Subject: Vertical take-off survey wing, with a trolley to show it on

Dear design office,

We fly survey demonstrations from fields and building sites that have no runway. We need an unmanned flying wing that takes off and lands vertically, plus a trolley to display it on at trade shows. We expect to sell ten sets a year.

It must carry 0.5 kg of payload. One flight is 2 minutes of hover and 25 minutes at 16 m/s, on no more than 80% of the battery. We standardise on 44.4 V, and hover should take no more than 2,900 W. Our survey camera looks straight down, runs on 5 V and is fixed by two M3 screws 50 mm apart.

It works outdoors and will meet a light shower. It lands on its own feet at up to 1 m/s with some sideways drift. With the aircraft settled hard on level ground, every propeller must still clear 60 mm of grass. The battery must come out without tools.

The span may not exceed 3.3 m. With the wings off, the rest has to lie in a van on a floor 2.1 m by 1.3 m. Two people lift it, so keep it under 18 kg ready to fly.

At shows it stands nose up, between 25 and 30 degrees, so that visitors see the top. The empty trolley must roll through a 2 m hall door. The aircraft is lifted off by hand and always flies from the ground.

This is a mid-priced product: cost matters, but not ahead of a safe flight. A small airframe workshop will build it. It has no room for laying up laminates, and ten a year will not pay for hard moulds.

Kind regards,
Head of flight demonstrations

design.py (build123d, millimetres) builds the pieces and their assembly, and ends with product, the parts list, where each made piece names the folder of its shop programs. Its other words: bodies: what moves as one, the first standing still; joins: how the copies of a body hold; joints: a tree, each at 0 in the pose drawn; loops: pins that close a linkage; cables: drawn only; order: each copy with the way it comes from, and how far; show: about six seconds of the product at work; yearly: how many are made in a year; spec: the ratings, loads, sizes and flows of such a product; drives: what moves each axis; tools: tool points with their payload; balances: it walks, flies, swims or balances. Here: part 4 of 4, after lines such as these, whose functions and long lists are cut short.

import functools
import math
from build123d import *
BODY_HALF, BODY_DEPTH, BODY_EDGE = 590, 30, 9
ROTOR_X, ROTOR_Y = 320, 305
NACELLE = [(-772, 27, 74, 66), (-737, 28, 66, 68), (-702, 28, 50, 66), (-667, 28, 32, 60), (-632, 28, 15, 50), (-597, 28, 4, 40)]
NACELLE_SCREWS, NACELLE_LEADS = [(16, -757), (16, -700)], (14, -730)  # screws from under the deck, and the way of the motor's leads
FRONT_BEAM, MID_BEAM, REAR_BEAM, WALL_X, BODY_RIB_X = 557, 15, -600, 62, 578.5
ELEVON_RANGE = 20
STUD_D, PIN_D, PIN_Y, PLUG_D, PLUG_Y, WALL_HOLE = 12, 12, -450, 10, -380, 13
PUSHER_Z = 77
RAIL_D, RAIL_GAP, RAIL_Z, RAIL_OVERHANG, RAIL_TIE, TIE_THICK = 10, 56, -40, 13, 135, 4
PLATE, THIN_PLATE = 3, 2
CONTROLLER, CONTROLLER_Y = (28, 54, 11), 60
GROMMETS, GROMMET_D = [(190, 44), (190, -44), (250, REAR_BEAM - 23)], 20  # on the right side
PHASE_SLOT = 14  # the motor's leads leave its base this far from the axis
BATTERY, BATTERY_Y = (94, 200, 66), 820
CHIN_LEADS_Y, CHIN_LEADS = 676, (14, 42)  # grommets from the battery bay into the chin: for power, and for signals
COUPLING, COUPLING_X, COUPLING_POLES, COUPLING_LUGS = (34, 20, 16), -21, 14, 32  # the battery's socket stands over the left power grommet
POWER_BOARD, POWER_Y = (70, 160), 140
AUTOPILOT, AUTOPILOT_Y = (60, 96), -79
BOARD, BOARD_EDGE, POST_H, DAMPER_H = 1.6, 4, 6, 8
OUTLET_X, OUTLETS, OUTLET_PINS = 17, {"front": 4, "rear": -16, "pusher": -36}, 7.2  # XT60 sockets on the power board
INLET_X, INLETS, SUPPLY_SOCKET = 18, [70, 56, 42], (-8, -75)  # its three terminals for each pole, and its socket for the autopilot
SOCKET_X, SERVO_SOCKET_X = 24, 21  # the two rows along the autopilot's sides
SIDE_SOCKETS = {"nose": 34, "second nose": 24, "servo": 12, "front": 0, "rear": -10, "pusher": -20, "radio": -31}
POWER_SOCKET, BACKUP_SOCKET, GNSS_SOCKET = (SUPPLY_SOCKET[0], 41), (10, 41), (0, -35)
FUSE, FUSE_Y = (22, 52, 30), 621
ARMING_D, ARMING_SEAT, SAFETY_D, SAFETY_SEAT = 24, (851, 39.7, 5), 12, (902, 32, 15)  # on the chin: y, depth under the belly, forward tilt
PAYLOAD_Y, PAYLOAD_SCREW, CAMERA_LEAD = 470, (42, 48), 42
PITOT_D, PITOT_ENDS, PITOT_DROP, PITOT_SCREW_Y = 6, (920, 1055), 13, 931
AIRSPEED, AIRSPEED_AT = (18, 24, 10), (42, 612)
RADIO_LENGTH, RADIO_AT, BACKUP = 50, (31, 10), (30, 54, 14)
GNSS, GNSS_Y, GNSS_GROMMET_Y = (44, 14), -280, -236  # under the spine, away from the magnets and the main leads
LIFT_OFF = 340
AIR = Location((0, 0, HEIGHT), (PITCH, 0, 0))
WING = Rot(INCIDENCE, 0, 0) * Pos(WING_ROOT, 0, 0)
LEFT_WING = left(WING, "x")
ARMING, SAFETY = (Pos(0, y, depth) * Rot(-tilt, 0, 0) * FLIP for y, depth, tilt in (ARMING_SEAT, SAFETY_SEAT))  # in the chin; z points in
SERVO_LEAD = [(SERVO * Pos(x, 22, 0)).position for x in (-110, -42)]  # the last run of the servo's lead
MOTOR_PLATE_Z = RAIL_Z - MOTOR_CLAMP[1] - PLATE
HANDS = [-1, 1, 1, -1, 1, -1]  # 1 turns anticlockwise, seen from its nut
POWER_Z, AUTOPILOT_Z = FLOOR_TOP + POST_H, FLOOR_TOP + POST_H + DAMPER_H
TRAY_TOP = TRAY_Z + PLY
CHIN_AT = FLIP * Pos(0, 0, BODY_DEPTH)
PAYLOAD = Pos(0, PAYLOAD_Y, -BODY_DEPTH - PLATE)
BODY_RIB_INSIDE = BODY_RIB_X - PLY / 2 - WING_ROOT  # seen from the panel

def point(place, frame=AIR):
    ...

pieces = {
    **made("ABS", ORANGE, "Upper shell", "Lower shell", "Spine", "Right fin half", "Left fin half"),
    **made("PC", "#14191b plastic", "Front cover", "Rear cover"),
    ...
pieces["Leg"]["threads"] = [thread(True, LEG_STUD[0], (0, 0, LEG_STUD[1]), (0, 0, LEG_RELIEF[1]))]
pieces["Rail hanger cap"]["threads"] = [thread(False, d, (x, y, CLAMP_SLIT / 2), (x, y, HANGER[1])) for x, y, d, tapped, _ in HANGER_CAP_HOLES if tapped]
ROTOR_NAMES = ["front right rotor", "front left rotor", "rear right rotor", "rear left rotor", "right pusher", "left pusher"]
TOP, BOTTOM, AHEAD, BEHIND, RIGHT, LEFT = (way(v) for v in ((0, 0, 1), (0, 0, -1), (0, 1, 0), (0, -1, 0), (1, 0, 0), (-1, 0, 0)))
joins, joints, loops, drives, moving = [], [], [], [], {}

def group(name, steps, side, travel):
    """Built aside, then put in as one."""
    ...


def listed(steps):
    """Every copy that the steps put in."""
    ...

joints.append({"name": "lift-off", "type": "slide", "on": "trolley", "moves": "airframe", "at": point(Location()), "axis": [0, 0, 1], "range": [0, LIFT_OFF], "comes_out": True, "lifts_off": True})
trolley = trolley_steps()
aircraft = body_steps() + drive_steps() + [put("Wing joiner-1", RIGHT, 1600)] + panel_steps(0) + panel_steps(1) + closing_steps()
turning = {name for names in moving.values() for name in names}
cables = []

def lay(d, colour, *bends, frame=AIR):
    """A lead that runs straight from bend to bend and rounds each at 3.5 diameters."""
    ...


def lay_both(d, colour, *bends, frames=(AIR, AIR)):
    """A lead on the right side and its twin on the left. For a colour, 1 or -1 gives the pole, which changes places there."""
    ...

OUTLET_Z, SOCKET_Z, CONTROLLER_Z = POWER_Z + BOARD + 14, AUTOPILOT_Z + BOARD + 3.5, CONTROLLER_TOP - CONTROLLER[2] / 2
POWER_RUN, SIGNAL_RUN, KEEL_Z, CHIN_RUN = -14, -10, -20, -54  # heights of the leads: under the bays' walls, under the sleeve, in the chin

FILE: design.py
def battery_leads():
    y, lane, plug_top = CHIN_LEADS_Y, CHIN_LEADS[0], TRAY_TOP + COUPLING[2] + 12
    for pole, colour in ((1, "red"), (-1, "black")):  # the pack's leads arch down to its plug, so that this can be pulled
        x = COUPLING_X + pole * COUPLING_POLES / 2
        lay(8, colour, (x, BATTERY_Y - BATTERY[1] / 2, plug_top + 30), (x, y, plug_top + 30), (x, y, plug_top))
    socket = [(lane, ARMING_SEAT[0] - 70, CHIN_RUN), (5, ARMING_SEAT[0] - 30, CHIN_RUN), (5, ARMING_SEAT[0] - 12, CHIN_RUN)]
    lay(8, "red", (-lane, y, TRAY_TOP), (-lane, y, CHIN_RUN), *[(-x, *rest) for x, *rest in socket])
    lay(8, "red", *socket[::-1], (lane, y, CHIN_RUN), (lane, y, CHIN_RUN + 57), (lane, FUSE_Y + FUSE[1] / 2, CHIN_RUN + 57))
    for k, along in enumerate(INLETS):
        for pole, colour, x, start in ((1, "red", lane, FUSE_Y - FUSE[1] / 2), (-1, "black", COUPLING_X - 6, y - COUPLING[1] / 2)):
            x, out = x + pole * 5.5 * (k - 1), 11 + 6 * k
            lay(5, colour, *[(*at, SIGNAL_RUN) for at in ((x, start), (x, 520), (pole * (INLET_X + out), 440), (pole * (INLET_X + out), POWER_Y + along + out), (pole * INLET_X, POWER_Y + along))])


def out_of_bay(x, y, z, d, level):
    """Up out of a socket, over the board's edge and down to a level under the bay's wall."""
    top = level + 7 * d + 1
    return [(x, y, z), (x, y, top), (x + 7 * d + 0.2, y, top), (x + 7 * d + 0.2, y, level)]


def from_autopilot(name, level=SIGNAL_RUN):
    arch = out_of_bay(SOCKET_X, AUTOPILOT_Y + SIDE_SOCKETS[name], SOCKET_Z, 2.4, SIGNAL_RUN)
    return arch[:-1] + [(*arch[-1][:2], level)]


def into_controller(grommet, offset, x, seat, straight=22):
    """Down through a grommet, along the belly and into the controller whose middle is at y = seat."""
    at, onward = (grommet[0] + offset[0], grommet[1] + offset[1]), math.copysign(1, seat)
    end, z = seat - onward * CONTROLLER[1] / 2, CONTROLLER_Z + (math.copysign(1.7, x) if x else -4.2)  # the three leads cross, one over the other
    return [(*at, SIGNAL_RUN - 2), (*at, z), (ROTOR_X + x, end - onward * (straight + x / 3), z), (ROTOR_X + x, end, z)]


def drive_leads():
    seats = {"front": CONTROLLER_Y, "rear": -CONTROLLER_Y, "pusher": REAR_BEAM - CONTROLLER_Y}
    behind_leg = 17  # a pusher's leads turn in closer to their controller, clear of the leg's socket
    for name, seat in seats.items():
        for pole in (1, -1):
            y, lane = POWER_Y + OUTLETS[name] + pole * OUTLET_PINS / 2, 2.2 * pole
            start = [*out_of_bay(OUTLET_X, y, OUTLET_Z, 4, POWER_RUN), (102 + lane, y, POWER_RUN)]
            if name == "pusher":
                aft = [(102 + lane, 60, -16), (102 + lane, -120, -16), (80 + lane, -200, -16), (80 + lane, -445 + lane, -16), (222 + lane, -582 + lane, -9)]
                lay_both(3, pole, *start, *aft, *into_controller(GROMMETS[2], (lane, lane), 7 * pole, seat, behind_leg))
            else:
                lay_both(4, pole, *start, *into_controller(GROMMETS[0], (3 * pole, math.copysign(3, seat)), 7 * pole, seat))
        y = AUTOPILOT_Y + SIDE_SOCKETS[name]
        if name == "pusher":
            aft = [(70, y, SIGNAL_RUN), (70, -448, SIGNAL_RUN), (220, -584, -3)]
            lay_both(2.4, "white", *from_autopilot(name), *aft, *into_controller(GROMMETS[2], (-3.5, 3.5), 0, seat, behind_leg))
        else:
            lay_both(2.4, "white", *from_autopilot(name), (110, y, SIGNAL_RUN), *into_controller(GROMMETS[1], (0, math.copysign(2, seat)), 0, seat))
    for k in (-1, 0, 1):
        x, base, tie, low = ROTOR_X + 4.1 * k, ROTOR_Y - PHASE_SLOT, ROTOR_Y - RAIL_TIE, MOTOR_PLATE_Z - 13
        out = CONTROLLER_Y + CONTROLLER[1] / 2
        for end in (1, -1):
            run = [(out, CONTROLLER_Z), (out + 18, CONTROLLER_Z), (tie - 20, RAIL_Z), (tie + 20, RAIL_Z), (base - 30, low), (base, low), (base, MOTOR_PLATE_Z + PLATE)]
            lay_both(4, "red", *[(x, end * y, z) for y, z in run])
        # A pusher's leads go up through the tail into the nacelle, and out through the firewall's slot
        out, (across, y), z = seats["pusher"] - CONTROLLER[1] / 2, NACELLE_LEADS, PUSHER_Z - PHASE_SLOT
        run = [(0, out, CONTROLLER_Z), (0, out - 8, CONTROLLER_Z), (across, y + 18, CONTROLLER_Z), (across, y, CONTROLLER_Z), (across, y, z), (0, y - 20, z), (0, NACELLE[0][0] - PLATE, z)]
        lay_both(3, "black", *[(ROTOR_X + dx + 3.2 * k, y, z) for dx, y, z in run])


def servo_leads():
    y, socket = AUTOPILOT_Y + SIDE_SOCKETS["servo"], (WING * Pos(BODY_RIB_INSIDE - 7, PLUG_Y, 0)).position
    lay_both(3, "black", *out_of_bay(SERVO_SOCKET_X, y, SOCKET_Z + 2, 3, SIGNAL_RUN), (100, y, SIGNAL_RUN), (140, -26, SIGNAL_RUN), (556, -26, 5), (556, -335, 5), (545, socket.Y, socket.Z), socket)
    lay_both(3, "black", (12, PLUG_Y, 0), (20, PLUG_Y, 0), *SERVO_LEAD, frames=(AIR * WING, AIR * LEFT_WING))


def avionics_leads():
    def forward(name, side):
        """From a socket along the keel, to the front of the power board."""
        arch, lane = from_autopilot(name, KEEL_Z), 46 * (name == "second nose")
        return [(side * x, y, z) for x, y, z in arch + [(lane, arch[-1][1] + 24, KEEL_Z)] * bool(lane) + [(lane or arch[-1][0], 280, KEEL_Z)]]

    def to_nose(name, side, x):
        return [*forward(name, side), (side * x, 480, KEEL_Z), (side * x, 530, SIGNAL_RUN)]

    (x, y), top = SUPPLY_SOCKET, BODY_DEPTH + BACKUP[2] + 6
    lay(4, "black", (x, POWER_Y + y, POWER_Z + BOARD + 6), (x, POWER_Y + y, top), (x, AUTOPILOT_Y + POWER_SOCKET[1], top), (x, AUTOPILOT_Y + POWER_SOCKET[1], SOCKET_Z + 2))
    (x, y), z = BACKUP_SOCKET, BODY_DEPTH + BACKUP[2] / 2
    for x, colour in ((x + 2.5, "red"), (x - 2.5, "black")):
        lay(2.4, colour, (x, RADIO_AT[1] - BACKUP[1] / 2, z), (x, AUTOPILOT_Y + y, z), (x, AUTOPILOT_Y + y, SOCKET_Z + 2))
    y = PAYLOAD_Y + CAMERA_LEAD
    lay(2.4, "black", *forward("second nose", 1), (46, y - 60, KEEL_Z), (0, y, KEEL_Z + 2), (0, y, -48), (0, PAYLOAD_Y + 19, -48))
    (x, y), z = AIRSPEED_AT, TRAY_TOP + AIRSPEED[2] / 2
    lay(2.4, "black", *to_nose("nose", 1, x), (x, 570, SIGNAL_RUN), (x, 590, z), (x, y - AIRSPEED[1] / 2, z))
    # The pitot tube's two hoses are drawn as one
    drop, rear = -BODY_DEPTH - PITOT_DROP, PITOT_ENDS[0]
    lay(4, "white", (x, y + AIRSPEED[1] / 2, z + 2), (x, CHIN_LEADS_Y, z + 2), (x, CHIN_LEADS_Y, drop), (26, 720, drop), (26, rear - 32, drop), (0, rear - 6, drop), (0, rear, drop))
    for name, x, lane, seat, d in (("nose", 40.5, 28, SAFETY, SAFETY_D), ("second nose", 44, 23, ARMING, ARMING_D)):
        end = (CHIN_AT * seat * Pos(-d / 2, 0, 16)).position
        lay(2.4, "black", *to_nose(name, -1, x), (-x, CHIN_LEADS_Y, SIGNAL_RUN), (-x, CHIN_LEADS_Y, drop), (-lane, 715, drop), (-lane, end.Y, end.Z), end)
    (x, y), z = GNSS_SOCKET, BODY_DEPTH + GNSS[1] / 2
    arch = [(x, AUTOPILOT_Y + y - out, z) for out, _, z in out_of_bay(0, 0, SOCKET_Z, 2.4, SIGNAL_RUN)]
    lay(2.4, "black", *arch, (x, GNSS_GROMMET_Y, SIGNAL_RUN), (x, GNSS_GROMMET_Y, z), (x, GNSS_Y + GNSS[0] / 2, z))
    y, z = AUTOPILOT_Y + SIDE_SOCKETS["radio"], BODY_DEPTH + 6
    lay_both(2.4, "black", (SOCKET_X, RADIO_AT[1] - RADIO_LENGTH / 2, z), (SOCKET_X, y, z), (SOCKET_X, y, SOCKET_Z))


battery_leads()
drive_leads()
servo_leads()
avionics_leads()


def flight(turns, pushing=0, lift=0, pitch=0, roll=0):
    spin = {name: 360 * hand * (turns if k < 4 else pushing) for k, (name, hand) in enumerate(zip(ROTOR_NAMES, HANDS))}
    return {**spin, "lift-off": lift, "right servo": pitch + roll, "left servo": pitch - roll}


product = {
    "name": "VTOL flying wing drone on its display trolley",
    "yearly": 10,
    "pieces": pieces,
    "bodies": {"trolley": [n for n in listed(trolley) if n not in turning], "airframe": [n for n in listed(aircraft) if n not in turning], **moving},
    "joins": joins,
    "joints": joints,
    "loops": loops,
    "drives": drives,
    "tools": [{"on": "Payload plate-1", "at": point(PAYLOAD), "payload_kg": 0.5}],
    "balances": True,
    "cables": cables,
    "order": trolley + group("aircraft", aircraft, [0, 0, 1], LIFT_OFF),
    "show": [{"move": flight(0, lift=LIFT_OFF), "seconds": 1.2},
             {"move": flight(4, 0, LIFT_OFF), "seconds": 1.2, "steady": True},
             {"move": flight(7, 3, LIFT_OFF, pitch=-ELEVON_RANGE), "seconds": 1, "steady": True},
             {"move": flight(8, 6, LIFT_OFF, roll=ELEVON_RANGE), "seconds": 1, "steady": True},
             {"move": flight(10, 9, LIFT_OFF), "seconds": 1, "steady": True},
             {"move": flight(10, 9), "seconds": 1.2}],
    # A flight takes 80% of the battery: 2 minutes of hover at 2900 W and 25 minutes on the wing at 16 m/s and 615 W
    "spec": {"grams": 18400, "volts": 44.4, "watts": 2900, "run_hours": 0.45, "use": "outdoor",
             "loads": [{"on": "Motor bell-1", "newtons": 66, "way": TOP}, {"on": "Pusher motor bell-1", "newtons": 30, "way": AHEAD}]},  # full thrust of a rotor and a pusher
}
